We build small robot arms and need a new joint motor, made for us under contract: an AC servo motor with a holding brake and an encoder in one body, about 10,000 a year. It bolts straight onto our oil-filled gearbox, so that end is fixed: the series' 76 mm square flange, a 70 h7 pilot 3 mm high and four 5.5 mm holes on a 90 mm circle. The shaft stands out 35 mm, with the last 30 mm at 16 h6, a 5 x 20 mm keyway, a DIN 471 ring groove 3 mm from the tip and an M5 thread 12 deep.

It has to give 500 W: 1.59 Nm all day at 3,000 rpm in a 40 °C room, 4.8 Nm peak, and 4,500 rpm top speed. Our drive gives 200 V, 3.7 A continuous and 11.1 A peak, 24 V for the brake, and 5 V with one RS-485 pair for the encoder. If power fails the arm mustn't drop, so the brake holds 2 Nm with no supply. It must still let go when hot and with the 24 V down by 10%. The drive needs the angle in steps of 0.05 degree or finer. The shaft sees 196 N sideways, 20 mm out from the flange, and we want 20,000 running hours.

Behind the flange there's room for 175 mm, and nothing may stand more than 60 mm from the shaft's axis, cables aside. Keep it under 4 kg and IP55, plugs excepted. The harness comes from the gearbox side and takes a six-pole D-3200 plug; the encoder gets its own four-wire lead. This is a middle-priced motor: cost matters, but a dropped arm costs more. The maker is a motor works. Dies and moulds are fine at this volume, but people who can lay windings by hand are scarce.

---

**What the joint asks for**

1.59 Nm at 314 rad/s is the 500 W. The drive's current fixes the torque needed per ampere, and its 200 V limits the winding at 4,500 rpm. The side load acts 28.5 mm ahead of the front bearing's middle. The hard part is fitting motor, brake and encoder into 175 mm.

**Decisions**

1. **Twelve wound teeth and eight magnet poles.** A distributed winding would run smoothly, but its overlapping heads would stand out by perhaps 20 mm at each end. Ours stand out 6.1 mm, so it would add about 28 mm to a 157 mm motor and break the limit. It also tends to need hand work. A coil round each tooth can be needle-wound, and a 2 mm lane between neighbours lets the needle through.

2. **A 56 mm core with a 40 mm bore.** It has 112 sheets of 0.5 mm electrical steel. Each coil has 32 turns of 0.71 mm wire.
   - Loading: 12 x 32 x 2 x 3.7 A over a 126 mm circumference is 22.6 kA/m.
   - Torque: with about 0.9 T peak in the gap, a winding factor of 0.866 and 0.97 for skew, this gives about 1.7 Nm.
   - Voltage: 1.7 / 3.7 is 0.46 Nm/A, and 0.46 x 471 rad/s / √3 is 125 V between lines at top speed, which leaves room under 200 V.

3. **Two magnet rows, 7.5 degrees apart.** Twelve teeth and eight poles cog every 15 degrees, so half of that offsets the main ripple. One sintered core serves both rows: its keyway lies 3.75 degrees off a pole, and the second core is turned over. At 4,500 rpm a 6.7 g magnet pulls outward with 0.0067 x 471² x 0.0178 = 26 N. Glue holds it, with glass tape as a second hold. The air gap is 0.45 mm.

4. **The core aligns the body.** A one-piece pot would need a deep drafted bore. Instead, a 42 mm extruded frame is shrunk onto the core, which stands out 2 mm in front and 12 mm behind. Front bracket and rear housing centre on the core itself, and four M4 x 90 bolts clamp the three together. The fit is 0.09 mm cold. Aluminium outgrows steel by about 0.06 mm at 100 °C, so a 3 mm dowel backs it up.

5. **The front bearing sits inside the coil heads.** A 6003 has a hub only 40.6 mm across, which passes inside the 42 mm bore of the potted heads. Its hub ends at 17.2 mm behind the flange, while the potting begins at 9.5 mm; placing them in line would add nearly 8 mm. The 6003 locates the shaft and a 6201 floats behind under a wave washer.
   - Front load: 196 x 101 / 72.5 = 273 N.
   - Life: with a 6 kN rating, (6,000 / 273)³ million turns is about 59,000 h at 3,000 rpm.
   - Shaft: the rear bearing's 77 N x 69 mm on the 16.6 mm grinding relief at the front seat gives 12 MPa before notch effect.

6. **A spring-applied brake behind a bulkhead.** A permanent-magnet brake has less play, but heat weakens its hold and its release voltage has an upper limit too. Putting the brake in the stator's room would save the 3 mm wall but let lining dust reach the air gap. Six springs of 31.4 N press the armature on a floating disc. Two faces at a mean radius of 22.4 mm give 2 x 188 x 0.0224 = 8.4 Nm times the friction, so 2 Nm needs 0.24. Three spacers set a 0.2 mm gap. The brake's steel body also carries the rear bearing, so that seat keeps its fit when hot.

7. **An optical encoder at the far end.** A magnetic sensor is cheaper, but the brake's poles lie 26 mm from the code disc and their stray field changes whenever the brake switches. A glass disc with 2,000 lines gives 360 / 8,000 = 0.045 degree per step. Its line pitch at 12.3 mm radius is 0.039 mm. A collimated light blurs that by 0.016 mm across the 0.3 mm sensor gap. A lip seal keeps brake dust away.

8. **Sealing toward the gearbox.** The oil seal's spring side faces the oil. It runs on a 16.8 mm track, which the 17 mm bearing passes without touching. The encoder cap has an O-ring; cable exits have squeezed grommets and sealant; the turned body joints get a film of sealant.

**How each family is made**

- Front bracket, rear housing, end plate and encoder base: die-cast A380, drafted and cored to even out thick places, then turned where they locate something.
- Frame: extruded 6063, because its section is constant; bored, with bare joint faces.
- Laminations: stamped and core-plated. Armature and brake plate: stamped and ground flat, since the brake's gap depends on their flatness.
- Rotor cores and brake hub: sintered, since ribs and teeth come free from the die. Bores are turned.
- Shaft: C45, turned, with ground seats. Brake body: forged C10C, turned and ground on its poles.
- Insulators: PPS-GF40. Bobbin, hood and outlet: PBT-GF30. Grommets: nitrile.
- Encoder cap: drawn steel, zinc-plated.
- Friction disc: phenolic lining, pressed and faced. Brake springs: coiled. Brake spacers and the code disc's brass hub: turned. Circuit boards: FR4.
- Bought: bearings, seals, rings, keys, magnets, code disc, light source, receiver, plugs and screws.

**Wires**

The power cable leaves a hood on top toward the gearbox. Three cores are soldered to a ring board on the rear insulator. Earth goes to a lug on the frame's bare rear face, over a toothed washer. The housing has a slot open to the front, so it slides over these cores. The brake's leads are spliced under the hood. A crimped band behind each grommet takes pull and push.

**Assembly and service**

1. Bond the sheets, line and wind the core, solder the ring board and pot the winding. Shrink on the frame, set the dowel, and connect phases and earth.
2. Press the cores on the shaft over their key; glue and tape the magnets.
3. Build and test the brake on a splined mandrel, then screw it to the bulkhead.
4. Fit bearing, shim and ring in the bracket, then the rotor, then the rear bearing. Lower the stator over it.
5. Add the housing and tie bolts, then push the brake hub into its disc.
6. Close with the end plate and build the encoder on it. Phase the disc with direct current in the winding, centre it and glue it.
7. Fit cap, outlet and hood, then the oil seal over a sleeve.

To reach the lining, outlet, cap, board, disc hub, end plate and brake plate come off, and the light source's leads are unsoldered from the board. A set screw on a shaft flat clocks the hub again, but phasing should be rechecked.

**Check against the brief**

- Gearbox face and shaft: met, to the given sizes.
- 1.59 Nm continuous at 40 °C: to be tested. Iron loss of about 22 W takes 0.07 Nm of the 1.7, so little is left for seal drag. The wire carries 9.3 A/mm² and relies on the potting and the flange for cooling. If torque falls short, turns must be added; the slot takes 41, but voltage rises with them.
- 4.8 Nm peak: to be tested. Three times the current gives about 5.1 Nm before saturation, whose share must be calculated and, together with iron loss and seal drag, stay under 0.3 Nm.
- 4,500 rpm on 200 V: to be tested under load; the back-voltage takes 125 V.
- Brake, 2 Nm: to be tested. At the wear limit, a 0.3 mm gap, the springs give 182 N and the lining needs a friction of 0.245. It must be specified to keep that, hot and worn.
- Brake release, hot and 10% low: to be tested. The estimated pull is 390 N at 0.2 mm but only 207 N at 0.3 mm, against the springs' 182 N. Should it stick there, the wear limit has to come down.
- Angle steps: met by the disc, 0.045 degree, provided the counter takes all four edges per line. Centring within 0.005 mm leaves 0.023 degree of error.
- 196 N side load: met, 12 MPa at the shaft's grinding relief and 11 MPa at the ring groove just ahead of the front bearing. Even a notch factor of 4 gives only 48 MPa, against about 250 MPa for C45 in rotating bending.
- 20,000 h: met for bearing fatigue; grease and lip seals to be tested.
- Length and reach: met, 157 mm and 51.3 mm at the flange's corners.
- Mass: met by estimate. Stator 1.0 kg, rotor 0.6, brake 0.7, castings and frame 0.5 and the rest 0.3 make 3.1 kg against 4; to be weighed.
- IP55 without plugs: to be tested.
- Encoder supply, six-pole plug and four-wire lead: met.
- Serial pair: not shown. The board's counter and RS-485 driver aren't in the model yet; both must be chosen and placed.
- Price: not costed. Centring the disc under a microscope is probably the dearest hand work.

One question stays for the buyer: the brake's teeth leave 0.7 degree of play, so a held arm can rock slightly. The buyer has yet to say whether that will do behind the gearbox; if not, the teeth need a closer fit.

design.py (build123d, millimetres) builds the pieces and their assembly, and ends with product, the parts list, where each made piece names the folder of its shop programs. Its other words: bodies: what moves as one, the first standing still; joins: how the copies of a body hold; joints: a tree, each at 0 in the pose drawn; after: joints that move first; stops: copies that meet at the end of a range; springs: their two ends; cables: drawn only; order: each copy with the way it comes from, and how far; show: about six seconds of the product at work; in_place: wound, tied or threaded where it sits; carries: the load of its use; yearly: how many are made in a year; spec: the ratings, loads, sizes and flows of such a product; drives: what moves each axis; tools: tool points with their payload. Part 1 of 3:

FILE: design.py
"""AC servo motor, 76 mm flange, 500 W, with a 24 V holding brake and an optical encoder."""

import functools
import math

from build123d import *

# Motor frame: z runs back from the flange face along the shaft, y is up, x is toward the label's side.

# ---- Body
SIDE = 76
FLANGE_T = 8
FLANGE_R = 6
RECESS = 12                  # corner recesses, for the key on the mounting screws
RECESS_EDGE_R = 4
RECESS_ROOT_R = 5
DRAFT = 0.6                  # on the outside of the die castings
CORE_DRAFT = 1.4             # inside them
STOCK = 0.5                  # on their turned faces
LEAD_IN = 0.5
FRAME_Z = 20                 # the three seams
HOUSING_Z = 62
PLATE_Z = 119
PLATE_T = 4
FRAME_GROOVE = (33.4, 0.8, 0.5)  # line in each corner recess of the frame: height, width, depth
TIE_BOLT = (-20.5, 32.5)     # four M4, turned about the axis
TIE_BOLT_L = 90
TIE_BOLT_Z = 95
TIE_HEAD_D = 7.4
PLATE_SCREW = (21.6, 33.4)   # four M3
PLATE_BOSS_D = 6
LOBE_POCKET = (13.5, 22.6, 34)  # cores the eight lobes from inside: from, to, height
CLEAR = {2.5: 2.9, 3: 3.4, 4: 4.5}
PITCH = {2.5: 0.45, 3: 0.5, 4: 0.7, 5: 0.8}
TAP_DRILL = {2.5: 2.05, 3: 2.5, 4: 3.3, 5: 4.2}
COUNTERSINK_D = 6.8          # ISO 10642 M3
M3_THREAD = (8, 10.5)        # blind: tapped, drilled
EARTH = (20.5, 32.5, 163)    # screw in the frame's bare rear face: x, y, and the way its lug points
EARTH_POCKET = (2, 24, 29, 36.5, 6.5)  # in the housing, over lug and lead: x, y, depth

# ---- Front bracket: the series' 76 flange, pilot 70 h7, four holes 5.5 on PCD 90
PILOT_D = 70
PILOT_H = 3
MOUNT_PCD = 90
MOUNT_D = 5.5
MOUNT_ANGLES = (45, 135, 225, 315)
POCKET_HUB_D = 38.5
POCKET_RIM_D = 66.6
POCKET_DEPTH = 6.5
FACE_RIB_W = 8
SEAL = (17, 30, 5)           # DIN 3760 lip seal: shaft, outside, width
SEAL_TIGHT = 0.2             # its rubber jacket in the bore
SEAL_STOP_D = 27
FRONT_BEARING = (17, 35, 10)  # 6003: its hub fits inside the coil heads
FRONT_BEARING_Z = 3.5
FRONT_RELIEF_D = 30          # the shoulder touches the outer ring only
BOND_PLAY = 0.02             # retaining compound keeps the outer ring from creeping in the hot aluminium
BEARING_SHIM = (25, 35, 0.2)  # DIN 988, picked to leave under 0.05 between bearing and ring
BORE_RING = (37, 1.6, 1.5)   # DIN 472 for 35: groove, its width, ring
FRONT_HUB = (40.6, 17.2)     # outside, end
FRONT_WEB_Z = 8.8            # a plain thick web: the potting leaves no room for ribs
RIB_CORE = (3.4, 20.8, 35.4, 1.5)  # behind each rib of the face: width, from, to, floor
STATOR_ROOM_D = 69
TIE_BOSS_Z = 12.5
TIE_THREAD = (8.7, 10)       # tapped, drilled

# ---- Stator: 12 teeth, 8 poles
SPIGOT_PLAY = 0.04
CORE_D = 70
CORE_TIGHT = 0.09            # shrink fit in the frame; 0.03 of it is left at 100 C
CORE_KEY = (3, 40, 35.3, 255)  # dowel between core and frame, which takes the torque when they are hot: diameter, length, radius, angle
KEY_NOTCH_D = 3.1
STATOR_BORE = 40
CORE_Z = 18                  # the core stands out of the frame at both ends, as pilot of bracket and housing
SHEET_T = 0.5
SHEETS = 112
CORE_L = SHEETS * SHEET_T
TEETH = 12
TOOTH_PHASE = 15
TOOTH_W = 5.2
SHOE_BACK = 21.2
SLOT_FLOOR = 30.8
SLOT_MOUTH = 2
LINER_T = 0.25
COIL_SPAN = (22.25, SLOT_FLOOR - LINER_T)  # along the tooth
COIL_GAP = SLOT_MOUTH        # the winding needle's lane between neighbours
TURNS = 32                   # 41 would go in
WINDING_WIRE = 0.71
LINK_RADII = {"U": 24, "V": 26, "W": 28}  # from coil to coil, over the front heads
INSULATOR_D = 67.4
INSULATOR_T = 2.5            # the liners stand out of the core by as much, and lap it
INSULATOR_H = 6.3
INSULATOR_RIM = 1.3
POST_H = 7.5
COIL_HEAD = 6.1              # beyond the core
PEG = (1.5, 2.5)             # diameter, length
PEG_HOLES = (1.6, 32.8, (60, 180, 300))  # in the yoke, behind three teeth: diameter, radius, angles
PIN_CIRCLE = 64.2
PIN = (1, 5.5)
PIN_PLAY = 0.06
PIN_DEPTH = 3
POST_D = 3
TAIL_NOTCH = 0.9             # leads a coil's end to its pin
PHASE_PINS = {"U": 15, "V": 45, "W": 165}
STAR_PINS = {"U": 285, "V": 315, "W": 255}
PHASE_PADS = {"U": (24.5, 44), "V": (27, 61), "W": (24.5, 136)}  # radius, angle
RING_BOARD = (44, 67.6)
RING_NOTCH = (15, 27.5)      # for the leads: width, floor
BOARD_T = 1.6
RING_BOARD_Z = CORE_Z + CORE_L + POST_H
POTTING_BORE = (40.2, 42)    # in the slots' mouths, in the heads
POTTING_FRONT = (INSULATOR_D, 9.5)  # outside, end
POTTING_REAR = (68.6, 84.8)
# The resin leaves the leads' pads free. Once soldered, the joints are bedded in epoxy, so that no lead peels its pad
PAD_WINDOW = (59, 13.5)      # diameter, lower edge

# ---- Rotor
ROTOR_CORE = (20, 32.5)
ROTOR_TIGHT = 0.03
ROTOR_KEY = (4, 2.5, 50)     # DIN 6885, clocks both rows to the stub's flat: section, depth in the shaft, length
ROTOR_KEY_Z = 23.5
ROTOR_KEYWAY = (4.04, 11.8)  # in the cores: width, top
ROWS = 2
ROW_L = CORE_L / ROWS
POLES = 8
ROW_SKEW = 7.5
MAGNET_T = 3
MAGNET_EDGE = 2
MAGNET_RIB = (1.5, 0.8)
MAGNET_PLAY = 0.15           # to each rib
GLUE = 0.08
TAPE_T = 0.22                # leaves an air gap of 0.45

# ---- Shaft
SHAFT_D = 16                 # h6
SHAFT_OUT = 35
SHAFT_STEP = 5
TIP_CHAMFER = 0.8
TIP_GROOVE = (15.2, 1.1, 3)  # DIN 471 for 16: diameter, width, from the tip
TIP_THREAD = (12, 15)        # M5: tapped, drilled
TIP_KEY = (5, 3, 20, -28.5)  # DIN 6885: width, depth, length, start
KEY_ANGLE = 215
SEAL_TRACK = (SEAL[0] - 0.2, 0.8)  # the bearing passes over it without touching: diameter, end
SEAL_LEAD = 20               # angle of the lead-ins that lips and O-ring pass
SEAT_RING = (16.2, 1.1, 1)   # DIN 471 for 17, before the front bearing: groove, its width, ring
SEAT_TIGHT = 0.01            # k5 bearing seats
COLLAR_D = 22
REAR_SHOULDER_D = 17
RELIEF = (1.5, 0.2)          # grinding reliefs: width, depth
NECK_D = 11.5
HUB_SEAT_D = 10
STUB_D = 8
STUB_PLAY = 0.01             # ground with the bearing seats
STUB_FLAT = (3.5, 4)         # from the axis, length
SLIP = 0.04
STUB_Z = 119
SHAFT_END = 133
STUB_THREAD = (7, 9)         # M3

# ---- Rear housing
REAR_BEARING = (12, 32, 10)  # 6201
REAR_BEARING_Z = 76
FLOAT_PLAY = 0.02            # its outer ring slides in the brake body's steel hub, so the fit stays the same when hot
WAVE_WASHER = (26, 31.4, 0.3, 1)  # bore, outside, thickness, fitted height
REAR_HUB = (40, 75)          # outside, front end
BULKHEAD_Z = 87
BULKHEAD_T = 3
BULKHEAD_BORE = 50           # centres the brake body; bored in one cut with the core's seat
BULKHEAD_PLAY = 0.02
CORE_SEAT_L = 23.4           # runs on past the potting
BRAKE_ROOM_D = 67
PLATE_SPIGOT = (69.5, 2)
LEAD_SLOT = (12.6, 17.5)     # width, length

# ---- Brake, 2 N m
BRAKE_Z = BULKHEAD_Z + BULKHEAD_T
BRAKE_BODY = (13, 66.5, 18.5)
COIL_GROOVE = (34, 47, 16)   # at its floor, and its depth
FORGE_DRAFT = 3
BRAKE_CIRCLE = 56
BRAKE_MOUNTS = (30, 150, 270)
SPACER_ANGLES = (90, 210, 330)
SPRINGS = 6
SPRING = (0.9, 5.5, 7, 15.2, 12)  # wire, outside, coils, free, fitted: 31 N each, which holds 2 N m at a friction of 0.24
SPRING_POCKET_D = 5.8
SPACER_SEAT = (5.6, 1.5)     # diameter, depth
SPACER_THREAD = (11, 13.5)
COIL_LEAD_HOLE = (3, 21.8)   # diameter, radius
BOBBIN_T = 0.9
BOBBIN_ROOT = 1.2            # its flanges thicken toward the tube
BOBBIN_L = 15.5
BRAKE_TURNS = 890
BRAKE_WIRE = 0.24
BRAKE_GAP = 0.2              # set by the spacers' length, less their seats, armature and disc, all finished to size
ARMATURE = (22.2, BRAKE_BODY[1], 3.9)
FRICTION = (40, 49.5, 3.1)
FRICTION_RELIEF = 0.3
BRAKE_PLATE = (22.5, 65.5, 2.9)
SPACER_D = 5.5
SPACER_BORE = 3.2
SPACER_L = SPACER_SEAT[1] + BRAKE_GAP + ARMATURE[2] + FRICTION[2]
GUIDE_PLAY = 0.2
SPLINE = (16, 18.2, 21.2, 20)  # of hub and disc: teeth, root, tip, flank angle
SPLINE_PLAY = (0.12, 0.15)   # round the pitch circle, which is 0.7 degrees; over tips and roots
HUB_L = 6.5
HUB_LEAD = 0.9               # length of the teeth's lead-in
HUB_Z = 110
HUB_KEY = (3, 1.8, 6)        # DIN 6885: section, depth in the shaft, length
HUB_KEY_Z = 110.1
HUB_KEYWAY = (3.01, 6.4)     # broached: width, top
HUB_RING = (9.6, 1.1, 1)     # DIN 471 for 10: groove, its width, ring
POLE_Z = BRAKE_Z + BRAKE_BODY[2]
BOBBIN_Z = POLE_Z - COIL_GROOVE[2]
ARMATURE_Z = POLE_Z + BRAKE_GAP
FRICTION_Z = ARMATURE_Z + ARMATURE[2]
SPACER_Z = POLE_Z - SPACER_SEAT[1]
BRAKE_PLATE_Z = SPACER_Z + SPACER_L

# ---- Encoder
DECK_Z = PLATE_Z + PLATE_T
CAP_D = 49
CAP_T = 1.2
CAP_R = 3.6
CAP_Z = 123.3
CAP_END = 157
CAP_SEAT_D = CAP_D - 2 * CAP_T - 0.2
CAP_RING = (41.6, 7)         # bore, height
O_RING = (44, 1.5)
O_GROOVE = (2, 2, 44.2)      # from the deck, width, diameter: the cap squeezes the ring 20%
CAP_MOUTH_D = 47.6           # its lead-in starts outside the fitted ring
CAP_POST = (6.6, 18.9, 30.6)  # width, inner face, height
CAP_SCREWS = (35, 145, 270)
CAP_SCREW_Z = 150.5
CAP_WINDOW = (4.8, 10.2, 128, 146)  # x and z
DECK_BORE = 20
BASE = (11, 36.6, 3)
BASE_PILOT_L = 2
DUST_SEAL = (STUB_D, 15, 3)  # in the base's pilot; it keeps the brake's dust from the disc
BASE_RING = (30.2, 1.2)      # bore of the ring round the disc, gap to the board
BASE_CIRCLE = 35.6
BASE_ANGLES = (0, 120, 240)
BASE_POST_D = 5.2
BASE_PEGS = (2, 16.5, (100, 300))  # locate the board: hole, radius, angles
BASE_WINDOW = 4.6            # in the ring, for the set screw and its key
TRACK_R = 12.3
LED = (4.7, 5.4, 4.6, 2.54)  # TO-46: can, flange, height under the lens, pitch of the leads
LED_SEAT = 4.5
LED_BOSS = (7.8, 9)
LED_SLOT = 3.4
CODE_DISC = (12, 29, 1)
CODE_DISC_Z = 134.5
DISC_HUB = (15, 127, 136.2)  # outside, from, to
SET_SCREW = (3, 4, 131.5)    # ISO 4026, on the stub's flat: size, length, station
SHIM = (3.1, 6, 0.5)         # DIN 988, under the hub: picked from 0.1 to 1 to set the sensor's gap
HUB_FLOOR_Z = SHAFT_END + SHIM[2]
RECEIVER = (3.3, 5.6, 2)
SENSOR_GAP = 0.3             # more than the shaft's end play; the LED's 1.5 degrees blur a 0.039 pitch by 0.016
ENCODER_BOARD = (8, 45)
ENCODER_BOARD_Z = CODE_DISC_Z + CODE_DISC[2] + SENSOR_GAP + RECEIVER[2]
SOCKET_AT = (6.5, 9.5)
LED_PADS = ((-20.3, 2.5), (-20.3, -2.5))

# ---- Cable outlet on the cap
OUTLET_Z = (124.6, 154)
OUTLET_T = 2.5
OUTLET_X = (-4.2, 3, 12, 17.7)  # far edge, block, near edge
OUTLET_TOP = 28.7
OUTLET_WALL = 1.2
OUTLET_SCREWS = (138, 146.5)
OUTLET_SEAT = 27.4
LEAD_D = 4.2
LEAD_AT = (27.5, 129)        # y and z
LEAD_GROMMET = (6.2, 4, -2.8)  # width, length, outer end
LEAD_SQUEEZE = 0.2
LEAD_MOUTH = 4.6             # before and behind the pocket for grommet and band, which take the lead's pull and push
LEAD_BAND = (5.6, 1.6)       # across, width

# ---- Cable hood
HOOD_Z = 56
HOOD = (30, 25, 12.5)        # width, length, height
HOOD_FOOT = 4.5
HOOD_CHAMFER = 3
HOOD_RIDGE = (20.6, 14.4)    # width at the foot and on top
HOOD_RADII = (1.6, 1.5, 0.5)  # edges of the ridge, its blend into the foot, the other edges
HOOD_ROOM = (14.4, 11.2)
HOOD_WALL = 1.5
HOOD_FRONT = 2.5
HOOD_SCREW = (11, 73)        # x and z
HOOD_HEAD = (5.4, 2.2)
HOOD_CORES = ((8, 9), (22.3, 2.4))  # pockets in its foot: place, length
ARCH = (10, 5.9)             # width, height of its centre
SQUEEZE = 0.35               # of the grommet, all round
GROMMET_FLANGE = 1.2
GROMMET_COLLAR = 2
CABLE_BAND = (8.4, 2.4, 11.6)  # outside, width, over its ears
BAND_STOP = (4.5, 1.4, 0.2)  # ribs behind its ears: from the middle, thickness, play
SPLICE = (3, 2.6, 8)         # of the brake's leads, under the hood's roof: width, height, length
SPLICE_Z = 67
SPLICE_Y = SIDE / 2 + HOOD[2] - HOOD_WALL - SPLICE[1] / 2
SPLICES = {"brake +": (-0.2, SPLICE_Y), "brake -": (-3.6, SPLICE_Y)}
BEAD = (1.8, 1.9)            # of sealant: width, height
ARCH_BEAD = (1.2, 0.9)       # where it climbs the grommet: width, thickness
CABLE_D = 7
WIRE_D = 1.7
BRAKE_LEAD_D = 1
JACKET_PAST = 1              # each jacket runs on past its band
LABEL = (41, 26, 0.2)

# ---- Plugs
PLUG_AT = (-54.3, -10.7, -22.4)  # on the floor: x, y, turn
PLUG_PITCH = (5.08, 7.2)     # TE Dynamic D-3200
PLUG_SHELL = (23.6, 14.6, 18.2)
PLUG_SHOULDER = 1.4          # its shell slopes up to the block
PLUG_BLOCK = (16.5, 14.2, 34.4)
PLUG_COLLAR = (27.8, 18, 4.8, 9.1)
LEAD_PLUG_AT = (-6.4, 212, 116)
LEAD_PLUG = (14, 11, 13)

ADD, CUT, KEEP = Mode.ADD, Mode.SUBTRACT, Mode.INTERSECT
LOW = (Align.CENTER, Align.CENTER, Align.MIN)
HIGH = (Align.CENTER, Align.CENTER, Align.MAX)
FLIP = Rot(180, 0, 0)


def polar(radius, angle):
    return radius * math.cos(math.radians(angle)), radius * math.sin(math.radians(angle))


def around(radius, angles, z=0):
    return [(*polar(radius, angle), z) for angle in angles]


def corners(point, z=0):
    """A point and its three copies, a quarter turn apart."""
    x, y = point
    return [(x, y, z), (-y, x, z), (-x, -y, z), (y, -x, z)]


def lean(height, angle):
    return height * math.tan(math.radians(angle))


def level(z):
    return Plane.XY.offset(z)


def radial(radius, angle, z):
    """A place whose z axis points away from the motor's axis."""
    return Rot(0, 0, angle) * Pos(radius, 0, z) * Rot(0, 90, 0)


def half_section(*points):
    """Points (radius, z), to be revolved about z."""
    with BuildSketch(Plane.XZ) as section:
        Polygon(*points, align=None)
    return section.sketch


def annulus(bore, outside, z=0):
    with BuildSketch(level(z)) as ring:
        Circle(outside / 2)
        Circle(bore / 2, mode=CUT)
    return ring.sketch


def body_outline(z):
    """The square with its four corner recesses."""
    with BuildSketch(level(z)) as outline:
        Rectangle(SIDE, SIDE)
        with GridLocations(SIDE, SIDE, 2, 2):
            Rectangle(2 * RECESS, 2 * RECESS, mode=CUT)
        roots, edges = outline.vertices().group_by(lambda v: round(math.hypot(v.X, v.Y)))
        fillet(roots, RECESS_ROOT_R)
        fillet(outline.vertices().group_by(lambda v: round(math.hypot(v.X, v.Y)))[-1], RECESS_EDGE_R)
    return outline.sketch


def lobe_pocket(side, mouth, floor):
    """Cores one lobe, from z = mouth to z = floor: side -1 is a tie bolt's lobe, +1 its neighbour."""
    start, end, top = LOBE_POCKET
    way, depth = CLEAR[4] / 2 + 0.1, abs(floor - mouth)
    splay = lean(depth, CORE_DRAFT)
    with BuildPart() as pocket:
        for z, less in ((mouth, 0), (floor, splay)):
            with BuildSketch(level(z)):
                with Locations((side * (start + end) / 2, top - 5)):
                    RectangleRounded(end - start - 2 * less, 10 - 2 * less, 2.4 - less)
        loft()
        if side < 0:
            with Locations(Location((*TIE_BOLT, floor), (0 if mouth > floor else 180, 0, 0))):
                Cone(way, way + splay, depth, align=LOW)
    return pocket.part


def tapped_hole(size, tapped, drilled):
    """A blind thread that runs down from z = 0, with its tap drill's point."""
    core = TAP_DRILL[size] / 2
    with BuildPart() as hole:
        revolve(half_section((0, 0), (size / 2, 0), (size / 2, -tapped), (core, -tapped), (core, -drilled), (0, -drilled - lean(core, 31))), Axis.Z)
    return hole.part


def finished(builder):
    """The one solid of a part."""
    (solid,) = builder.part.solids()
    return solid


# ---------------------------------------------------------------- Body

SEAL_Z = SEAL[2] - PILOT_H
FRONT_SEAT_END = FRONT_BEARING_Z + FRONT_BEARING[2]
BORE_RING_Z = FRONT_SEAT_END + BEARING_SHIM[2]
BORE_GROOVE_Z = BORE_RING_Z + BORE_RING[2] - BORE_RING[1]


def face_pockets():
    """Four pockets between the pilot and the hub."""
    with BuildPart() as pockets:
        with BuildSketch(level(-PILOT_H - STOCK)) as plan:
            Circle(POCKET_RIM_D / 2)
            Circle(POCKET_HUB_D / 2, mode=CUT)
            for angle in MOUNT_ANGLES[:2]:
                Rectangle(SIDE, FACE_RIB_W, rotation=angle, mode=CUT)
            fillet(plan.vertices(), 1.2)
        extrude(amount=POCKET_DEPTH + STOCK, taper=4)
        fillet(pockets.edges().group_by(Axis.Z)[-1], 0.6)
    return pockets.part


@functools.cache
def cast_front_bracket():
    """As it leaves the die, which parts at the flange face."""
    nose, back = -PILOT_H - STOCK, FRAME_Z + STOCK
    with BuildPart() as casting:
        with BuildSketch(level(-STOCK)):
            RectangleRounded(SIDE, SIDE, FLANGE_R)
        extrude(amount=FLANGE_T + STOCK, taper=DRAFT)
        extrude(body_outline(-STOCK), amount=back + STOCK, taper=DRAFT)
        pilot, room, hub = PILOT_D / 2 + STOCK, STATOR_ROOM_D / 2, FRONT_HUB[0] / 2
        revolve(half_section((0, nose), (pilot - 0.1, nose), (pilot, -STOCK), (0, -STOCK)), Axis.Z)
        # room for the coil heads
        revolve(half_section((0, back), (room, back), (room - 0.35, FRONT_WEB_Z + 1), (room - 1.35, FRONT_WEB_Z), (hub + 1.25, FRONT_WEB_Z), (hub + 0.25, FRONT_WEB_Z + 1),
                             (hub, FRONT_HUB[1]), (0, FRONT_HUB[1])), Axis.Z, mode=CUT)
        # thick places are cored from behind
        with PolarLocations(0, 4):
            add(lobe_pocket(-1, back, TIE_BOSS_Z), mode=CUT)
            add(lobe_pocket(1, back, FRONT_WEB_Z), mode=CUT)
        with Locations(corners(TIE_BOLT, TIE_BOSS_Z)):
            Cone(1.25, 1.55, 9, align=HIGH, mode=CUT)
        with Locations(corners((LOBE_POCKET[1] - 2.6, LOBE_POCKET[2] - 2.6), FRONT_WEB_Z)):
            Cone(1.45, 1.7, 5.5, align=HIGH, mode=CUT)
        width, inner, outer, floor = RIB_CORE
        with BuildSketch(level(floor)):
            with PolarLocations((inner + outer) / 2, 4, 45):
                SlotOverall(outer - inner - 0.6, width - 0.6)
        extrude(amount=back - floor, taper=-1.5, mode=CUT)
        with Locations(around(MOUNT_PCD / 2, MOUNT_ANGLES, -STOCK)):
            Cone(MOUNT_D / 2 - 0.5, MOUNT_D / 2 - 0.2, FLANGE_T + STOCK, align=LOW, mode=CUT)
        add(face_pockets(), mode=CUT)
        # cored bores
        seal, stop, seat = SEAL[1] / 2 - STOCK, SEAL_STOP_D / 2 - STOCK, FRONT_BEARING[1] / 2 - STOCK
        revolve(half_section((0, nose), (seal + 0.2, nose), (seal - 0.2, SEAL_Z - STOCK), (stop - 0.2, SEAL_Z - STOCK), (stop, FRONT_BEARING_Z + STOCK),
                             (seat - 0.3, FRONT_BEARING_Z + STOCK), (seat + 0.3, FRONT_HUB[1]), (0, FRONT_HUB[1])), Axis.Z, mode=CUT)
    return finished(casting)


# Turned contours (radius, z), as the tool follows them
BRACKET_FACE = [(PILOT_D / 2 - LEAD_IN, -PILOT_H), (PILOT_D / 2, LEAD_IN - PILOT_H), (PILOT_D / 2, 0), (0.7 * SIDE, 0)]
BRACKET_SEAL_BORE = [(SEAL[1] / 2 + LEAD_IN, -PILOT_H), (SEAL[1] / 2, 0.8 - PILOT_H), (SEAL[1] / 2, SEAL_Z), (SEAL_STOP_D / 2, SEAL_Z)]
CORE_SEAT_R = (CORE_D + SPIGOT_PLAY) / 2
BRACKET_CORE_SEAT = [(CORE_SEAT_R + 0.3, FRAME_Z), (CORE_SEAT_R, FRAME_Z - 0.3), (CORE_SEAT_R, CORE_Z - 0.5), (STATOR_ROOM_D / 2 - 1, CORE_Z - 0.5)]
BRACKET_SEAT_R = (FRONT_BEARING[1] + BOND_PLAY) / 2
BRACKET_SEAT = [(BRACKET_SEAT_R + LEAD_IN, FRONT_HUB[1]), (BRACKET_SEAT_R, FRONT_HUB[1] - 0.8), (BRACKET_SEAT_R, FRONT_BEARING_Z),
                (FRONT_RELIEF_D / 2, FRONT_BEARING_Z), (FRONT_RELIEF_D / 2, FRONT_BEARING_Z - 0.5), (SEAL_STOP_D / 2, FRONT_BEARING_Z - 0.5), (SEAL_STOP_D / 2, SEAL_Z)]


def make_front_bracket():
    with BuildPart() as bracket:
        add(cast_front_bracket())
        front, rear = -PILOT_H - 1, FRAME_Z + 1
        revolve(half_section((0, front), (0, SEAL_Z), *BRACKET_SEAL_BORE[::-1], *BRACKET_FACE, (BRACKET_FACE[-1][0], front)), Axis.Z, mode=CUT)
        revolve(half_section((0, rear), (0, SEAL_Z), *BRACKET_SEAT[::-1], *BRACKET_CORE_SEAT[::-1], (SIDE, FRAME_Z), (SIDE, rear)), Axis.Z, mode=CUT)
        with Locations((0, 0, BORE_GROOVE_Z)):
            Cylinder(BORE_RING[0] / 2, BORE_RING[1], align=LOW, mode=CUT)
        with Locations(around(MOUNT_PCD / 2, MOUNT_ANGLES)):
            Cylinder(MOUNT_D / 2, FLANGE_T, align=LOW, mode=CUT)
        with Locations(corners(TIE_BOLT, TIE_BOSS_Z)):
            add(tapped_hole(4, *TIE_THREAD), mode=CUT)
    return finished(bracket)


FRAME_L = HOUSING_Z - FRAME_Z
FRAME_BORE_R = (CORE_D - CORE_TIGHT) / 2
FRAME_BORE = [(FRAME_BORE_R + 0.3, FRAME_L), (FRAME_BORE_R, FRAME_L - 1), (FRAME_BORE_R, 0.3), (FRAME_BORE_R + 0.3, 0)]


def frame_section():
    """The extruded profile, before it is bored."""
    height, width, depth = FRAME_GROOVE
    with BuildSketch() as section:
        add(body_outline(0))
        Circle(CORE_D / 2 - STOCK, mode=CUT)
        with Locations(polar(*CORE_KEY[2:])):
            Circle(KEY_NOTCH_D / 2, mode=CUT)
        with Locations(corners(TIE_BOLT)):
            Circle(CLEAR[4] / 2, mode=CUT)
        for quarter in range(4):
            with Locations(Rot(0, 0, 90 * quarter) * Pos(SIDE / 2 - RECESS, height)):
                SlotOverall(2 * depth, width, mode=CUT)
    return section.sketch


def make_stator_frame():
    with BuildPart() as frame:
        extrude(frame_section(), amount=FRAME_L)
        revolve(half_section((0, 0), (0, FRAME_L), *FRAME_BORE), Axis.Z, mode=CUT)
        with Locations((*EARTH[:2], FRAME_L)):
            add(tapped_hole(3, *M3_THREAD), mode=CUT)
    return finished(frame)


# The rear housing's origin is its front face.
HOUSING_L = PLATE_Z - HOUSING_Z
WEB_FRONT = BULKHEAD_Z - HOUSING_Z
WEB_BACK = WEB_FRONT + BULKHEAD_T
HOOD_PAD = (HOOD[0] + 2 * BEAD[0], HOOD_Z + HOOD[1] + BEAD[0] - HOUSING_Z)


def lead_slot():
    """Under the hood; it is open to the front, so that the housing slides over the leads."""
    half, length = LEAD_SLOT[0] / 2, LEAD_SLOT[1]
    with BuildSketch(Plane.XZ.offset(-SIDE / 2)) as slot:
        Polygon((-half - 0.4, -STOCK), (half + 0.4, -STOCK), (half - 0.2, length), (0.2 - half, length), align=None)
        fillet(slot.vertices().group_by(Axis.Y)[-1], 1)
    return slot.sketch


@functools.cache
def cast_rear_housing():
    """As it leaves the die, which parts at the front face."""
    front, back, floor = -STOCK, HOUSING_L + STOCK, WEB_BACK + STOCK
    with BuildPart() as casting:
        extrude(body_outline(front), amount=back - front, taper=DRAFT)
        # pad under the hood, milled level later
        with BuildSketch(level(front)):
            with Locations((0, SIDE / 2 - 0.5)):
                Rectangle(HOOD_PAD[0], 2.2)
        extrude(amount=HOOD_PAD[1] - front, taper=DRAFT)
        # stator room and brake room, with the bulkhead between them
        room, hole = STATOR_ROOM_D / 2, BULKHEAD_BORE / 2 - STOCK
        revolve(half_section((0, front), (room, front), (room - 0.7, WEB_FRONT - 1), (room - 1.7, WEB_FRONT), (0, WEB_FRONT)), Axis.Z, mode=CUT)
        room = BRAKE_ROOM_D / 2
        revolve(half_section((0, back), (room + 0.7, back), (room, floor), (hole, floor), (hole - 0.2, WEB_FRONT), (0, WEB_FRONT)), Axis.Z, mode=CUT)
        # the lobes are cored from both ends; the tie bolts' heads bear on what is left between
        with PolarLocations(0, 4):
            for side, depth in ((-1, TIE_BOLT_Z - HOUSING_Z + STOCK), (1, floor)):
                add(lobe_pocket(side, front, WEB_FRONT), mode=CUT)
                add(lobe_pocket(side, back, depth), mode=CUT)
        with Locations(corners(PLATE_SCREW, floor)):
            Cone(PLATE_BOSS_D / 2 + 0.6, PLATE_BOSS_D / 2, back - floor, align=LOW)
        with Locations(corners(TIE_BOLT, WEB_FRONT)):
            Cone(CLEAR[4] / 2 - 0.6, CLEAR[4] / 2 - 0.3, TIE_BOLT_Z - BULKHEAD_Z + STOCK, align=LOW, mode=CUT)
        # room for the earth lug, and its lead's way to the slot
        x0, x1, y0, y1, depth = EARTH_POCKET
        with BuildSketch(level(front)):
            with Locations((x0, y0)):
                RectangleRounded(x1 - x0, y1 - y0, 3.2, align=Align.MIN)
        extrude(amount=depth - front, taper=CORE_DRAFT, mode=CUT)
        extrude(lead_slot(), amount=6, both=True, mode=CUT)
        with BuildSketch(Plane.YZ):
            Polygon((SIDE / 2 - 1.4, LEAD_SLOT[1] - 2), (SIDE / 2 - 1.4, LEAD_SLOT[1]), (SIDE / 2 - 4.4, LEAD_SLOT[1] + 6.5), (SIDE / 2 - 5.4, LEAD_SLOT[1] + 6.5), (SIDE / 2 - 5.4, LEAD_SLOT[1] - 2), align=None)
        extrude(amount=LEAD_SLOT[0] / 2 - 1.2, both=True, mode=CUT)
    return finished(casting)


HOUSING_CORE_SEAT = [(CORE_SEAT_R + 0.3, 0), (CORE_SEAT_R, 0.6), (CORE_SEAT_R, CORE_SEAT_L), (CORE_SEAT_R - WEB_FRONT + CORE_SEAT_L, WEB_FRONT),
                     (BULKHEAD_BORE / 2, WEB_FRONT), (BULKHEAD_BORE / 2, WEB_BACK + 1)]
HOUSING_MOUTH = [(PLATE_SPIGOT[0] / 2 + 0.3, HOUSING_L), (PLATE_SPIGOT[0] / 2, HOUSING_L - 0.3), (PLATE_SPIGOT[0] / 2, HOUSING_L - PLATE_SPIGOT[1] - 0.5),
                 (BRAKE_ROOM_D / 2, HOUSING_L - PLATE_SPIGOT[1] - 1.5)]
HOUSING_BRAKE_SEAT = [(BRAKE_ROOM_D / 2, WEB_BACK), (BULKHEAD_BORE / 2 + LEAD_IN, WEB_BACK), (BULKHEAD_BORE / 2 - LEAD_IN, WEB_BACK - 2 * LEAD_IN)]
PLATE_THREAD = (7.5, 9.5)


def make_rear_housing():
    with BuildPart() as housing:
        add(cast_rear_housing())
        out, back = SIDE, HOUSING_L + 1
        revolve(half_section((0, -1), (out, -1), (out, 0), *HOUSING_CORE_SEAT, (0, HOUSING_CORE_SEAT[-1][1])), Axis.Z, mode=CUT)
        revolve(half_section((0, back), (out, back), (out, HOUSING_L), *HOUSING_MOUTH, *HOUSING_BRAKE_SEAT, (0, HOUSING_BRAKE_SEAT[-1][1])), Axis.Z, mode=CUT)
        with Locations((0, SIDE / 2, 0)):
            Box(SIDE, 2, HOUSING_L, align=(Align.CENTER, Align.MIN, Align.MIN), mode=CUT)
        with Locations(corners(TIE_BOLT, HOUSING_L)):
            CounterBoreHole(CLEAR[4] / 2, TIE_HEAD_D / 2, PLATE_Z - TIE_BOLT_Z)
        with Locations(corners(PLATE_SCREW, HOUSING_L)):
            add(tapped_hole(3, *PLATE_THREAD), mode=CUT)
        with Locations(around(BRAKE_CIRCLE / 2, BRAKE_MOUNTS, WEB_BACK)):
            Cylinder(CLEAR[3] / 2, BULKHEAD_T, align=HIGH, mode=CUT)
        for x in (-HOOD_SCREW[0], HOOD_SCREW[0]):
            with Locations(Location((x, SIDE / 2, HOOD_SCREW[1] - HOUSING_Z), (-90, 0, 0))):
                Cylinder(2.5 / 2, 7, align=HIGH, mode=CUT)
    return finished(housing)


# The end plate's origin is its front face.
POST_ANGLES = (*CAP_SCREWS, 90)
RING_TOP = PLATE_T + CAP_RING[1]
POST_TOP = PLATE_T + CAP_POST[2]
PLATE_SPIGOT_BORE = BRAKE_PLATE[1] + 0.8


@functools.cache
def cast_end_plate():
    """As it leaves the die, which parts at the front face."""
    width, inner, height = CAP_POST
    seat, spigot, nose = CAP_SEAT_D / 2 + STOCK, PLATE_SPIGOT[0] / 2 + STOCK, -PLATE_SPIGOT[1] - STOCK
    with BuildPart() as casting:
        extrude(body_outline(-STOCK), amount=PLATE_T + STOCK, taper=DRAFT)
        fillet(casting.faces().sort_by(Axis.Z)[-1].edges(), 0.8)
        revolve(half_section((PLATE_SPIGOT_BORE / 2 - STOCK - 0.1, -STOCK), (PLATE_SPIGOT_BORE / 2 - STOCK + 0.1, nose), (spigot - 0.1, nose), (spigot, -STOCK)), Axis.Z)
        # seat of the cap: a ring and four posts
        revolve(half_section((CAP_RING[0] / 2, PLATE_T), (CAP_RING[0] / 2 + 0.35, RING_TOP), (CAP_SEAT_D / 2, RING_TOP), (CAP_SEAT_D / 2, PLATE_T)), Axis.Z)
        with BuildSketch(level(PLATE_T)):
            for angle in POST_ANGLES:
                with Locations(Rot(0, 0, angle) * Pos(inner, 0)):
                    Rectangle(8, width, align=(Align.MIN, Align.CENTER))
        extrude(amount=height, taper=1)
        revolve(half_section((seat + 0.2, PLATE_T), (seat - 0.2, POST_TOP), (SIDE / 2, POST_TOP), (SIDE / 2, PLATE_T)), Axis.Z, mode=CUT)
        revolve(half_section((CAP_SEAT_D / 2 - 1, PLATE_T), (CAP_SEAT_D / 2 - 1, RING_TOP), (seat + 0.14, RING_TOP), (seat + 0.24, PLATE_T)), Axis.Z)
        with Locations((0, 0, -STOCK)):
            Cone(DECK_BORE / 2 - STOCK - 0.2, DECK_BORE / 2 - STOCK + 0.15, PLATE_T + STOCK, align=LOW, mode=CUT)
    return finished(casting)


PLATE_CAP_SEAT = [(CAP_SEAT_D / 2 - 0.6, POST_TOP), (CAP_SEAT_D / 2, POST_TOP - 1), (CAP_SEAT_D / 2, PLATE_T), (CAP_SEAT_D / 2 + 2, PLATE_T)]
PLATE_BORE = [(DECK_BORE / 2 + 0.3, PLATE_T), (DECK_BORE / 2, PLATE_T - 0.3), (DECK_BORE / 2, -1)]
PLATE_FACE = [((PLATE_SPIGOT[0] - SPIGOT_PLAY) / 2 - 0.4, -PLATE_SPIGOT[1]), ((PLATE_SPIGOT[0] - SPIGOT_PLAY) / 2, 0.4 - PLATE_SPIGOT[1]),
              ((PLATE_SPIGOT[0] - SPIGOT_PLAY) / 2, 0), (0.62 * SIDE, 0)]
PLATE_RECESS = [(PLATE_SPIGOT_BORE / 2, -PLATE_SPIGOT[1]), (PLATE_SPIGOT_BORE / 2, 0), (DECK_BORE / 2 - 1, 0)]
CAP_THREADS = [(angle, CAP_SCREW_Z) for angle in CAP_SCREWS] + [(90, z) for z in OUTLET_SCREWS]


def make_end_plate():
    with BuildPart() as plate:
        add(cast_end_plate())
        revolve(half_section(*PLATE_CAP_SEAT, (PLATE_CAP_SEAT[-1][0], POST_TOP)), Axis.Z, mode=CUT)
        revolve(half_section(*PLATE_BORE, (0, -1), (0, PLATE_T)), Axis.Z, mode=CUT)
        revolve(half_section(*PLATE_RECESS[::-1], *PLATE_FACE, (PLATE_FACE[-1][0], -4), (PLATE_RECESS[-1][0], -4)), Axis.Z, mode=CUT)
        extrude(annulus(O_GROOVE[2], CAP_D, PLATE_T + O_GROOVE[0]), amount=O_GROOVE[1], mode=CUT)
        with Locations(corners(PLATE_SCREW, PLATE_T)):
            CounterSinkHole(CLEAR[3] / 2, COUNTERSINK_D / 2, PLATE_T, 90)
        with Locations(around(BASE_CIRCLE / 2, BASE_ANGLES)):
            Cylinder(2.5 / 2, PLATE_T, align=LOW, mode=CUT)
        with Locations([radial(CAP_D / 2, angle, z - PLATE_Z) for angle, z in CAP_THREADS]):
            Cylinder(2.5 / 2, 6, align=HIGH, mode=CUT)
    return finished(plate)


# ---------------------------------------------------------------- Stator

HALF_PITCH = 180 / TEETH


def slot_side(along, gap):
    """How far from its tooth's middle a line lies that leaves this gap to the next tooth's."""
    return lean(along, HALF_PITCH) - gap / 2 / math.cos(math.radians(HALF_PITCH))


def about_slot(points):
    """Points beside the tooth on the x axis, then their mirror images beside the next tooth."""
    return points + [tuple(Vector(u, -v).rotate(Axis.Z, 2 * HALF_PITCH))[:2] for u, v in points[::-1]]


def slot_outline():
    inside = STATOR_BORE / 2 - 3
    side = [(inside, slot_side(inside, SLOT_MOUTH)), (SHOE_BACK, slot_side(SHOE_BACK, SLOT_MOUTH)), (SHOE_BACK, TOOTH_W / 2), (SLOT_FLOOR, TOOTH_W / 2)]
    points = about_slot(side)
    return points[:4] + [(SLOT_FLOOR, slot_side(SLOT_FLOOR, 0))] + points[4:]


KEY_NOTCH = polar(CORE_KEY[2], CORE_KEY[3] - TOOTH_PHASE)


def lamination_section():
    with BuildSketch() as sheet:
        Circle(CORE_D / 2)
        Circle(STATOR_BORE / 2, mode=CUT)
        with PolarLocations(0, TEETH):
            Polygon(*slot_outline(), align=None, mode=CUT)
        with Locations(KEY_NOTCH):
            Circle(KEY_NOTCH_D / 2, mode=CUT)
        with Locations(around(*PEG_HOLES[1:])):
            Circle(PEG_HOLES[0] / 2, mode=CUT)
    return sheet.sketch


def make_lamination():
    with BuildPart() as sheet:
        extrude(lamination_section(), amount=SHEET_T)
    return finished(sheet)


def make_slot_liner():
    """Lines floor, flanks and the backs of the shoes, and laps both insulators; z = 0 is the core's front face."""
    def line(inset):
        side = [(SHOE_BACK + inset, slot_side(SHOE_BACK + inset, SLOT_MOUTH)), (SHOE_BACK + inset, TOOTH_W / 2 + inset), (SLOT_FLOOR - inset, TOOTH_W / 2 + inset)]
        points = about_slot(side)
        return points[:3] + [(SLOT_FLOOR - inset, slot_side(SLOT_FLOOR - inset, 0))] + points[3:]

    with BuildPart() as liner:
        with BuildSketch(level(-INSULATOR_T)):
            Polygon(*line(0), *line(LINER_T)[::-1], align=None)
        extrude(amount=CORE_L + 2 * INSULATOR_T)
    return finished(liner)


def make_insulator():
    """Covers one end of the core: z = 0 lies on the sheets, and the pegs go into the yoke."""
    flange = COIL_SPAN[0] - SHOE_BACK
    with BuildPart() as insulator:
        with BuildSketch():
            Circle(INSULATOR_D / 2)
            RegularPolygon(SHOE_BACK, TEETH, major_radius=False, rotation=HALF_PITCH, mode=CUT)
            with PolarLocations(0, TEETH):
                Polygon(*slot_outline(), align=None, mode=CUT)
        extrude(amount=INSULATOR_T)
        # rim and flanges that hold the coil heads
        with BuildSketch(level(INSULATOR_T)):
            RegularPolygon(SLOT_FLOOR + INSULATOR_RIM, TEETH, major_radius=False, rotation=HALF_PITCH)
            RegularPolygon(SLOT_FLOOR, TEETH, major_radius=False, rotation=HALF_PITCH, mode=CUT)
            with PolarLocations(SHOE_BACK + flange / 2, TEETH):
                Rectangle(flange, 2 * slot_side(SHOE_BACK, SLOT_MOUTH))
        extrude(amount=INSULATOR_H - INSULATOR_T, taper=1)
        with Locations(around(*PEG_HOLES[1:])):
            Cone(PEG[0] / 2 - 0.05, PEG[0] / 2, PEG[1], align=HIGH)
        # posts hold the board clear of the coils
        with Locations((0, 0, POST_H)):
            with PolarLocations(PIN_CIRCLE / 2, TEETH):
                Cone(POST_D / 2, POST_D / 2 - 0.1, POST_H - INSULATOR_T, align=HIGH)
                Cylinder((PIN[0] + PIN_PLAY) / 2, PIN_DEPTH, align=HIGH, mode=CUT)
                Box(POST_D, TAIL_NOTCH, TAIL_NOTCH, align=(Align.MAX, Align.CENTER, Align.MAX), mode=CUT)
    return finished(insulator)


def make_coil():
    """The turns round one tooth, which lies along x, as one solid"""
    core_w, core_l, head = TOOTH_W + 2 * LINER_T, CORE_L + 2 * INSULATOR_T, COIL_HEAD - INSULATOR_T
    with BuildPart() as coil:
        for along in COIL_SPAN:
            with BuildSketch(Plane.YZ.offset(along)):
                RectangleRounded(2 * slot_side(along, COIL_GAP), core_l + 2 * head, head)
        loft()
        Box(2 * CORE_D, core_w, core_l, mode=CUT)
    return finished(coil)


def make_pin(diameter, length):
    with BuildPart() as pin:
        Cylinder(diameter / 2, length, align=LOW)
    return finished(pin)


PIN_ANGLES = (*PHASE_PINS.values(), *STAR_PINS.values())
PIN_HOLE_D = 1.1


def make_connection_board():
    with BuildPart() as board:
        with BuildSketch():
            Circle(RING_BOARD[1] / 2)
            Circle(RING_BOARD[0] / 2, mode=CUT)
            with Locations((0, RING_NOTCH[1] + 5)):
                RectangleRounded(RING_NOTCH[0], 10, 1, mode=CUT)
            with Locations(around(PIN_CIRCLE / 2, PIN_ANGLES)):
                Circle(PIN_HOLE_D / 2, mode=CUT)
        extrude(amount=BOARD_T)
    return finished(board)


def make_potting():
    """Filled epoxy, cast under vacuum: it shuts the slots, parts the phases, and covers heads, links, pins and tracks."""
    mouths, heads = (bore / 2 for bore in POTTING_BORE)
    (front_d, front), (rear_d, rear), core_end, yoke = POTTING_FRONT, POTTING_REAR, CORE_Z + CORE_L, SLOT_FLOOR + 1
    with BuildPart() as resin:
        revolve(half_section((heads, front + 0.8), (heads + 0.8, front), (front_d / 2 - 0.8, front), (front_d / 2, front + 0.8), (front_d / 2, CORE_Z - INSULATOR_T),
                             (yoke, CORE_Z - INSULATOR_T), (yoke, core_end), (rear_d / 2, core_end), (rear_d / 2, rear - LEAD_IN), (rear_d / 2 - LEAD_IN, rear), (heads, rear),
                             (heads, core_end), (mouths, core_end), (mouths, CORE_Z), (heads, CORE_Z)), Axis.Z)
        # what it is cast round
        with Locations(Pos(0, 0, CORE_Z) * Rot(0, 0, TOOTH_PHASE)):
            add(extrude(lamination_section(), amount=CORE_L, mode=Mode.PRIVATE), mode=CUT)
            with Locations(FLIP, Pos(0, 0, CORE_L)):
                add(make_insulator(), mode=CUT)
            with PolarLocations(0, TEETH):
                add(make_slot_liner(), mode=CUT)
                add(Pos(0, 0, CORE_L / 2) * make_coil(), mode=CUT)
        with Locations((0, 0, RING_BOARD_Z)):
            add(make_connection_board(), mode=CUT)
        with Locations(around(PIN_CIRCLE / 2, PIN_ANGLES, RING_BOARD_Z - PIN_DEPTH)):
            Cylinder(PIN_HOLE_D / 2, PIN[1], align=LOW, mode=CUT)
        # window over the pads, and the leads' way out
        with BuildSketch(level(RING_BOARD_Z + BOARD_T)):
            Circle(PAD_WINDOW[0] / 2)
            split(bisect_by=Plane.XZ.offset(-PAD_WINDOW[1]), keep=Keep.BOTTOM)
        extrude(amount=5, mode=CUT)
        with BuildSketch(Plane.YZ):
            Polygon((RING_NOTCH[1] + 0.5, rear), (RING_NOTCH[1] + 0.5, RING_BOARD_Z + 1), (INSULATOR_D / 2 - 0.3, core_end + INSULATOR_H + 0.2),
                    (rear_d / 2 + 0.5, core_end + INSULATOR_T + 0.5), (rear_d / 2 + 0.5, rear), align=None)
        extrude(amount=LEAD_SLOT[0] / 2, both=True, mode=CUT)
    return finished(resin)


# ---------------------------------------------------------------- Rotor

FRONT_SEAT_D = FRONT_BEARING[0] + SEAT_TIGHT
REAR_SEAT_D = REAR_BEARING[0] + SEAT_TIGHT
REAR_SEAT_END = REAR_BEARING_Z + REAR_BEARING[2]
# Lands from each end inward: diameter, from, to, then height and angle of the lead-in at the end that parts are pushed over
FRONT_LANDS = [(SHAFT_D, -SHAFT_OUT, -SHAFT_STEP, TIP_CHAMFER, 45), (SEAL_TRACK[0], -SHAFT_STEP, SEAL_TRACK[1], 0.2, SEAL_LEAD),
               (FRONT_SEAT_D, SEAL_TRACK[1], FRONT_SEAT_END, (FRONT_SEAT_D - SEAL_TRACK[0]) / 2, SEAL_LEAD), (COLLAR_D, FRONT_SEAT_END, CORE_Z, LEAD_IN, 45)]
REAR_LANDS = [(STUB_D - STUB_PLAY, SHAFT_END, STUB_Z, 0.3, SEAL_LEAD), (HUB_SEAT_D - SLIP, STUB_Z, HUB_Z, LEAD_IN, 45), (NECK_D, HUB_Z, REAR_SEAT_END + 0.3, 0.2, 45),
              (REAR_SEAT_D, REAR_SEAT_END + 0.3, REAR_BEARING_Z, (REAR_SEAT_D - NECK_D) / 2, 45), (REAR_SHOULDER_D, REAR_BEARING_Z, CORE_Z + CORE_L + 0.5, 0.3, 45),
              (ROTOR_CORE[0] + ROTOR_TIGHT, CORE_Z + CORE_L + 0.5, CORE_Z, LEAD_IN, 45)]
# Grooves: diameter, from, width
SHAFT_GROOVES = {"tip": (TIP_GROOVE[0], TIP_GROOVE[2] - SHAFT_OUT, TIP_GROOVE[1]),
                 "seat ring": (SEAT_RING[0], FRONT_BEARING_Z - SEAT_RING[1], SEAT_RING[1]),
                 "front seat": (FRONT_BEARING[0] - 2 * RELIEF[1], FRONT_SEAT_END - RELIEF[0], RELIEF[0]),
                 "core seat": (ROTOR_CORE[0] - 2 * RELIEF[1], CORE_Z, RELIEF[0]),
                 "rear seat": (REAR_BEARING[0] - 2 * RELIEF[1], REAR_BEARING_Z, RELIEF[0]),
                 "hub ring": (HUB_RING[0], HUB_Z + HUB_L, HUB_RING[1]),
                 "stub": (STUB_D - 2 * RELIEF[1], STUB_Z, RELIEF[0])}
# Keyways, in one line with the stub's flat: seat, width, depth, length, start
KEYWAYS = {"output": (SHAFT_D, *TIP_KEY), "rotor cores": (ROTOR_CORE[0], *ROTOR_KEY, ROTOR_KEY_Z), "brake hub": (HUB_SEAT_D, *HUB_KEY, HUB_KEY_Z)}
TIP_SINK_D = 5.8


def stepped(lands):
    """The contour (radius, z) over some lands, from the shaft's end inward."""
    points = []
    for diameter, start, end, height, angle in lands:
        points += [(diameter / 2 - height, start), (diameter / 2, start + math.copysign(lean(height, 90 - angle), end - start)), (diameter / 2, end)]
    return list(dict.fromkeys((round(r, 3), round(z, 3)) for r, z in points))


def make_shaft():
    with BuildPart() as shaft:
        revolve(half_section((0, -SHAFT_OUT), *stepped(FRONT_LANDS), *stepped(REAR_LANDS)[::-1], (0, SHAFT_END)), Axis.Z)
        for diameter, start, width in SHAFT_GROOVES.values():
            extrude(annulus(diameter, COLLAR_D + 1, start), amount=width, mode=CUT)
        with Locations(Location((0, 0, -SHAFT_OUT), (180, 0, 0))):
            add(tapped_hole(5, *TIP_THREAD), mode=CUT)
            Cone(0, TIP_SINK_D / 2, lean(TIP_SINK_D / 2, 60), align=HIGH, mode=CUT)
        with Locations((0, 0, SHAFT_END)):
            add(tapped_hole(3, *STUB_THREAD), mode=CUT)
            Cone(0, 3.4 / 2, lean(3.4 / 2, 60), align=HIGH, mode=CUT)
        for seat, width, depth, length, start in KEYWAYS.values():
            with BuildSketch(Plane.YZ.offset(seat / 2 - depth)):
                with Locations((0, start + length / 2)):
                    SlotOverall(length, width, rotation=90)
            extrude(amount=depth + 0.1, mode=CUT)
        with Locations((STUB_FLAT[0], 0, SHAFT_END)):
            Box(STUB_D, STUB_D, STUB_FLAT[1], align=(Align.MIN, Align.CENTER, Align.MAX), mode=CUT)
    return finished(shaft)


def rotor_core_section(bore):
    """The keyway lies half the skew off a pole's middle."""
    with BuildSketch() as section:
        Circle(ROTOR_CORE[1] / 2)
        with PolarLocations(ROTOR_CORE[1] / 2, POLES, 180 / POLES + ROW_SKEW / 2):
            Rectangle(2 * MAGNET_RIB[1], MAGNET_RIB[0])
        Circle(bore / 2, mode=CUT)
        with Locations((ROTOR_KEYWAY[1], 0)):
            RectangleRounded(ROTOR_KEYWAY[1], ROTOR_KEYWAY[0], 0.25, align=(Align.MAX, Align.CENTER), mode=CUT)
    return section.sketch


def make_rotor_core():
    """One row's back iron, with ribs that place the magnets; the second is turned over, which gives the skew"""
    bore = ROTOR_CORE[0] / 2
    with BuildPart() as core:
        extrude(rotor_core_section(2 * bore), amount=ROW_L)
        with Locations(Pos(), Pos(0, 0, ROW_L) * FLIP):
            Cone(bore + LEAD_IN, bore, LEAD_IN, align=LOW, mode=CUT)
    return finished(core)

MAGNET_R = ROTOR_CORE[1] / 2 + GLUE


def make_magnet():
    """A crowned shell"""
    half = 180 / POLES - math.degrees(math.asin((MAGNET_RIB[0] / 2 + MAGNET_PLAY) / MAGNET_R))
    with BuildPart() as magnet:
        with BuildSketch():
            with BuildLine():
                seat = ThreePointArc(polar(MAGNET_R, -half), (MAGNET_R, 0), polar(MAGNET_R, half))
                crown = ThreePointArc(polar(MAGNET_R + MAGNET_EDGE, -half), (MAGNET_R + MAGNET_T, 0), polar(MAGNET_R + MAGNET_EDGE, half))
                Line(seat @ 0, crown @ 0)
                Line(seat @ 1, crown @ 1)
            make_face()
        extrude(amount=ROW_L)
    return finished(magnet)


def make_ring(bore, outside, height):
    with BuildPart() as ring:
        extrude(annulus(bore, outside), amount=height)
    return finished(ring)


def make_magnet_tape():
    return make_ring(2 * (MAGNET_R + MAGNET_T), 2 * (MAGNET_R + MAGNET_T + TAPE_T), CORE_L)


# ---------------------------------------------------------------- Brake

SPRING_POCKET_L = SPRING[4] - BRAKE_GAP
SPRING_ANGLES = [360 * k / SPRINGS for k in range(SPRINGS)]


def coil_groove():
    """As forged: it opens toward the armature."""
    inner, outer, depth = COIL_GROOVE
    floor, rise = BRAKE_BODY[2] - depth, depth + 2
    splay = lean(rise, FORGE_DRAFT)
    return half_section((inner / 2, floor), (outer / 2, floor), (outer / 2 + splay, floor + rise), (inner / 2 - splay, floor + rise))


# The brake body's origin is the face that lies on the bulkhead.
HUB_NOSE = REAR_HUB[1] - BRAKE_Z
BODY_PILOT_R = (BULKHEAD_BORE - BULKHEAD_PLAY) / 2
BODY_SEAT_R = (REAR_BEARING[1] + FLOAT_PLAY) / 2
BODY_OUTSIDE = [(REAR_HUB[0] / 2 - LEAD_IN, HUB_NOSE), (REAR_HUB[0] / 2, HUB_NOSE + LEAD_IN), (REAR_HUB[0] / 2, -BULKHEAD_T), (BODY_PILOT_R - LEAD_IN, -BULKHEAD_T),
                (BODY_PILOT_R, LEAD_IN - BULKHEAD_T), (BODY_PILOT_R, 0), (BRAKE_BODY[1] / 2 - LEAD_IN, 0), (BRAKE_BODY[1] / 2, LEAD_IN)]
BODY_SEAT = [(BODY_SEAT_R + LEAD_IN, HUB_NOSE), (BODY_SEAT_R, HUB_NOSE + 0.8), (BODY_SEAT_R, -BULKHEAD_T), (BRAKE_BODY[0] / 2, -BULKHEAD_T)]


def make_brake_body():
    """The brake's magnet; its pilot and hub reach through the bulkhead and carry the rear bearing."""
    bore, outside, length = BRAKE_BODY
    with BuildPart() as body:
        revolve(half_section(*BODY_OUTSIDE, (outside / 2, length), (bore / 2, length), *BODY_SEAT[::-1]), Axis.Z)
        revolve(coil_groove(), Axis.Z, mode=CUT)
        with Locations((0, COIL_LEAD_HOLE[1], length - COIL_GROOVE[2])):
            Cylinder(COIL_LEAD_HOLE[0] / 2, length, align=HIGH, mode=CUT)
        with Locations(around(BRAKE_CIRCLE / 2, SPRING_ANGLES, length)):
            Hole(SPRING_POCKET_D / 2, SPRING_POCKET_L)
        with Locations(around(BRAKE_CIRCLE / 2, SPACER_ANGLES, length)):
            Hole(SPACER_SEAT[0] / 2, SPACER_SEAT[1])
            add(tapped_hole(3, *SPACER_THREAD), mode=CUT)
        with Locations([Pos(*spot) * FLIP for spot in around(BRAKE_CIRCLE / 2, BRAKE_MOUNTS)]):
            add(tapped_hole(3, *M3_THREAD), mode=CUT)
    return finished(body)


BOBBIN_BORE = COIL_GROOVE[0] + 0.2
BOBBIN_D = COIL_GROOVE[1] - 0.3


def make_brake_bobbin():
    bore, tube, rim = BOBBIN_BORE / 2, BOBBIN_BORE / 2 + BOBBIN_T + 0.15, BOBBIN_D / 2
    with BuildPart() as bobbin:
        revolve(half_section((bore + lean(BOBBIN_L, 0.6), 0), (rim, 0), (rim, BOBBIN_T), (tube, BOBBIN_ROOT), (tube, BOBBIN_L - BOBBIN_ROOT), (rim, BOBBIN_L - BOBBIN_T),
                             (rim, BOBBIN_L), (bore, BOBBIN_L)), Axis.Z)
        # the leads leave through this notch
        with Locations((0, COIL_LEAD_HOLE[1] - COIL_LEAD_HOLE[0] / 2, 0)):
            Box(COIL_LEAD_HOLE[0], 6, BOBBIN_ROOT, align=(Align.CENTER, Align.MIN, Align.MIN), mode=CUT)
    return finished(bobbin)


def make_brake_coil():
    """44 ohms; hot and 10% short of volts it still frees the brake when the gap has worn to 0.3."""
    return make_ring(BOBBIN_BORE + 2 * BOBBIN_T + 0.3, BOBBIN_D - 0.6, BOBBIN_L - 2 * BOBBIN_ROOT)


def make_brake_spring():
    wire, outside, coils, free, fitted = SPRING
    return make_ring(outside - 2 * wire, outside, fitted)


def make_spacer():
    return make_ring(SPACER_BORE, SPACER_D, SPACER_L)


def armature_section():
    with BuildSketch() as section:
        Circle(ARMATURE[1] / 2)
        Circle(ARMATURE[0] / 2, mode=CUT)
        with PolarLocations(BRAKE_CIRCLE / 2 + 5, len(SPACER_ANGLES), SPACER_ANGLES[0]):
            SlotCenterToCenter(10, SPACER_D + GUIDE_PLAY, mode=CUT)
    return section.sketch


def make_armature():
    with BuildPart() as armature:
        extrude(armature_section(), amount=ARMATURE[2])
    return finished(armature)


def spline_outline(play=0, room=0):
    """Straight-flanked teeth, one of them on the x axis; play widens them, and room lifts tips and roots."""
    teeth, root, tip, flank = SPLINE
    pitch_r = (root + tip) / 4
    half = (math.pi * pitch_r / teeth + play) / 2
    side = [(along, half - lean(along - pitch_r, flank)) for along in (root / 2 + room, tip / 2 + room)]
    tooth = [(u, -v) for u, v in side] + side[::-1]
    return [tuple(Vector(point).rotate(Axis.Z, 360 * k / teeth))[:2] for k in range(teeth) for point in tooth]


def friction_blank(stock):
    """As pressed, with stock on the two rings that rub; the teeth have a lead-in on both sides."""
    inner, outside, thick = FRICTION
    with BuildPart() as disc:
        rise, edge, root, tip = FRICTION_RELIEF, lean(thick, 1.5), SPLINE[1] / 2, SPLINE[2] / 2 + LEAD_IN
        revolve(half_section((root, 2 * rise), (tip, rise), (inner / 2 - rise, rise), (inner / 2 + stock, -stock), (outside / 2, -stock), (outside / 2 - edge, thick + stock),
                             (inner / 2 + stock, thick + stock), (inner / 2 - rise, thick - rise), (tip, thick - rise), (root, thick - 2 * rise)), Axis.Z)
        with BuildSketch():
            Polygon(*spline_outline(*SPLINE_PLAY), align=None)
        extrude(amount=thick, mode=CUT)
    return finished(disc)


def make_friction_disc():
    return friction_blank(0)


def make_brake_plate():
    bore, outside, thick = BRAKE_PLATE
    with BuildPart() as plate:
        extrude(annulus(bore, outside), amount=thick)
        with Locations(around(BRAKE_CIRCLE / 2, SPACER_ANGLES, thick)):
            CounterSinkHole(CLEAR[3] / 2, COUNTERSINK_D / 2, thick, 90)
    return finished(plate)


def brake_hub_section(bore):
    with BuildSketch() as section:
        Polygon(*spline_outline(), align=None)
        Circle(bore / 2, mode=CUT)
    return section.sketch


HUB_LEAD_IN = [(SPLINE[1] / 2 - 0.2, 0), (SPLINE[2] / 2 + 0.2, HUB_LEAD)]


def make_brake_hub():
    with BuildPart() as hub:
        extrude(brake_hub_section(HUB_SEAT_D), amount=HUB_L)
        revolve(half_section(*HUB_LEAD_IN, (HUB_LEAD_IN[1][0], 0)), Axis.Z, mode=CUT)
        Cone(HUB_SEAT_D / 2 + 0.3, HUB_SEAT_D / 2, 0.3, align=LOW, mode=CUT)
        Box(HUB_KEYWAY[1], HUB_KEYWAY[0], HUB_L, align=(Align.MIN, Align.CENTER, Align.MIN), mode=CUT)
    return finished(hub)


def make_key(keyway):
    """DIN 6885 A, where it lies in the shaft."""
    seat, section, depth, length, start = KEYWAYS[keyway]
    with BuildPart() as key:
        with BuildSketch(Plane.YZ.offset(seat / 2 - depth)):
            with Locations((0, start + length / 2)):
                SlotOverall(length, section, rotation=90)
        extrude(amount=section)
    return finished(key)


# ---------------------------------------------------------------- Encoder

BASE_H = ENCODER_BOARD_Z - DECK_Z


BASE_PILOT_R = (DECK_BORE - SPIGOT_PLAY) / 2
DUST_SEAL_END = DUST_SEAL[2] - BASE_PILOT_L
BASE_FACE = [(BASE_PILOT_R - 0.4, -BASE_PILOT_L), (BASE_PILOT_R, 0.4 - BASE_PILOT_L), (BASE_PILOT_R, 0), (BASE_CIRCLE / 2 + BASE_POST_D, 0)]
BASE_SEAL_BORE = [(DUST_SEAL[1] / 2 + 0.3, -BASE_PILOT_L), (DUST_SEAL[1] / 2, LEAD_IN - BASE_PILOT_L), (DUST_SEAL[1] / 2, DUST_SEAL_END), (BASE[0] / 2 - LEAD_IN, DUST_SEAL_END)]
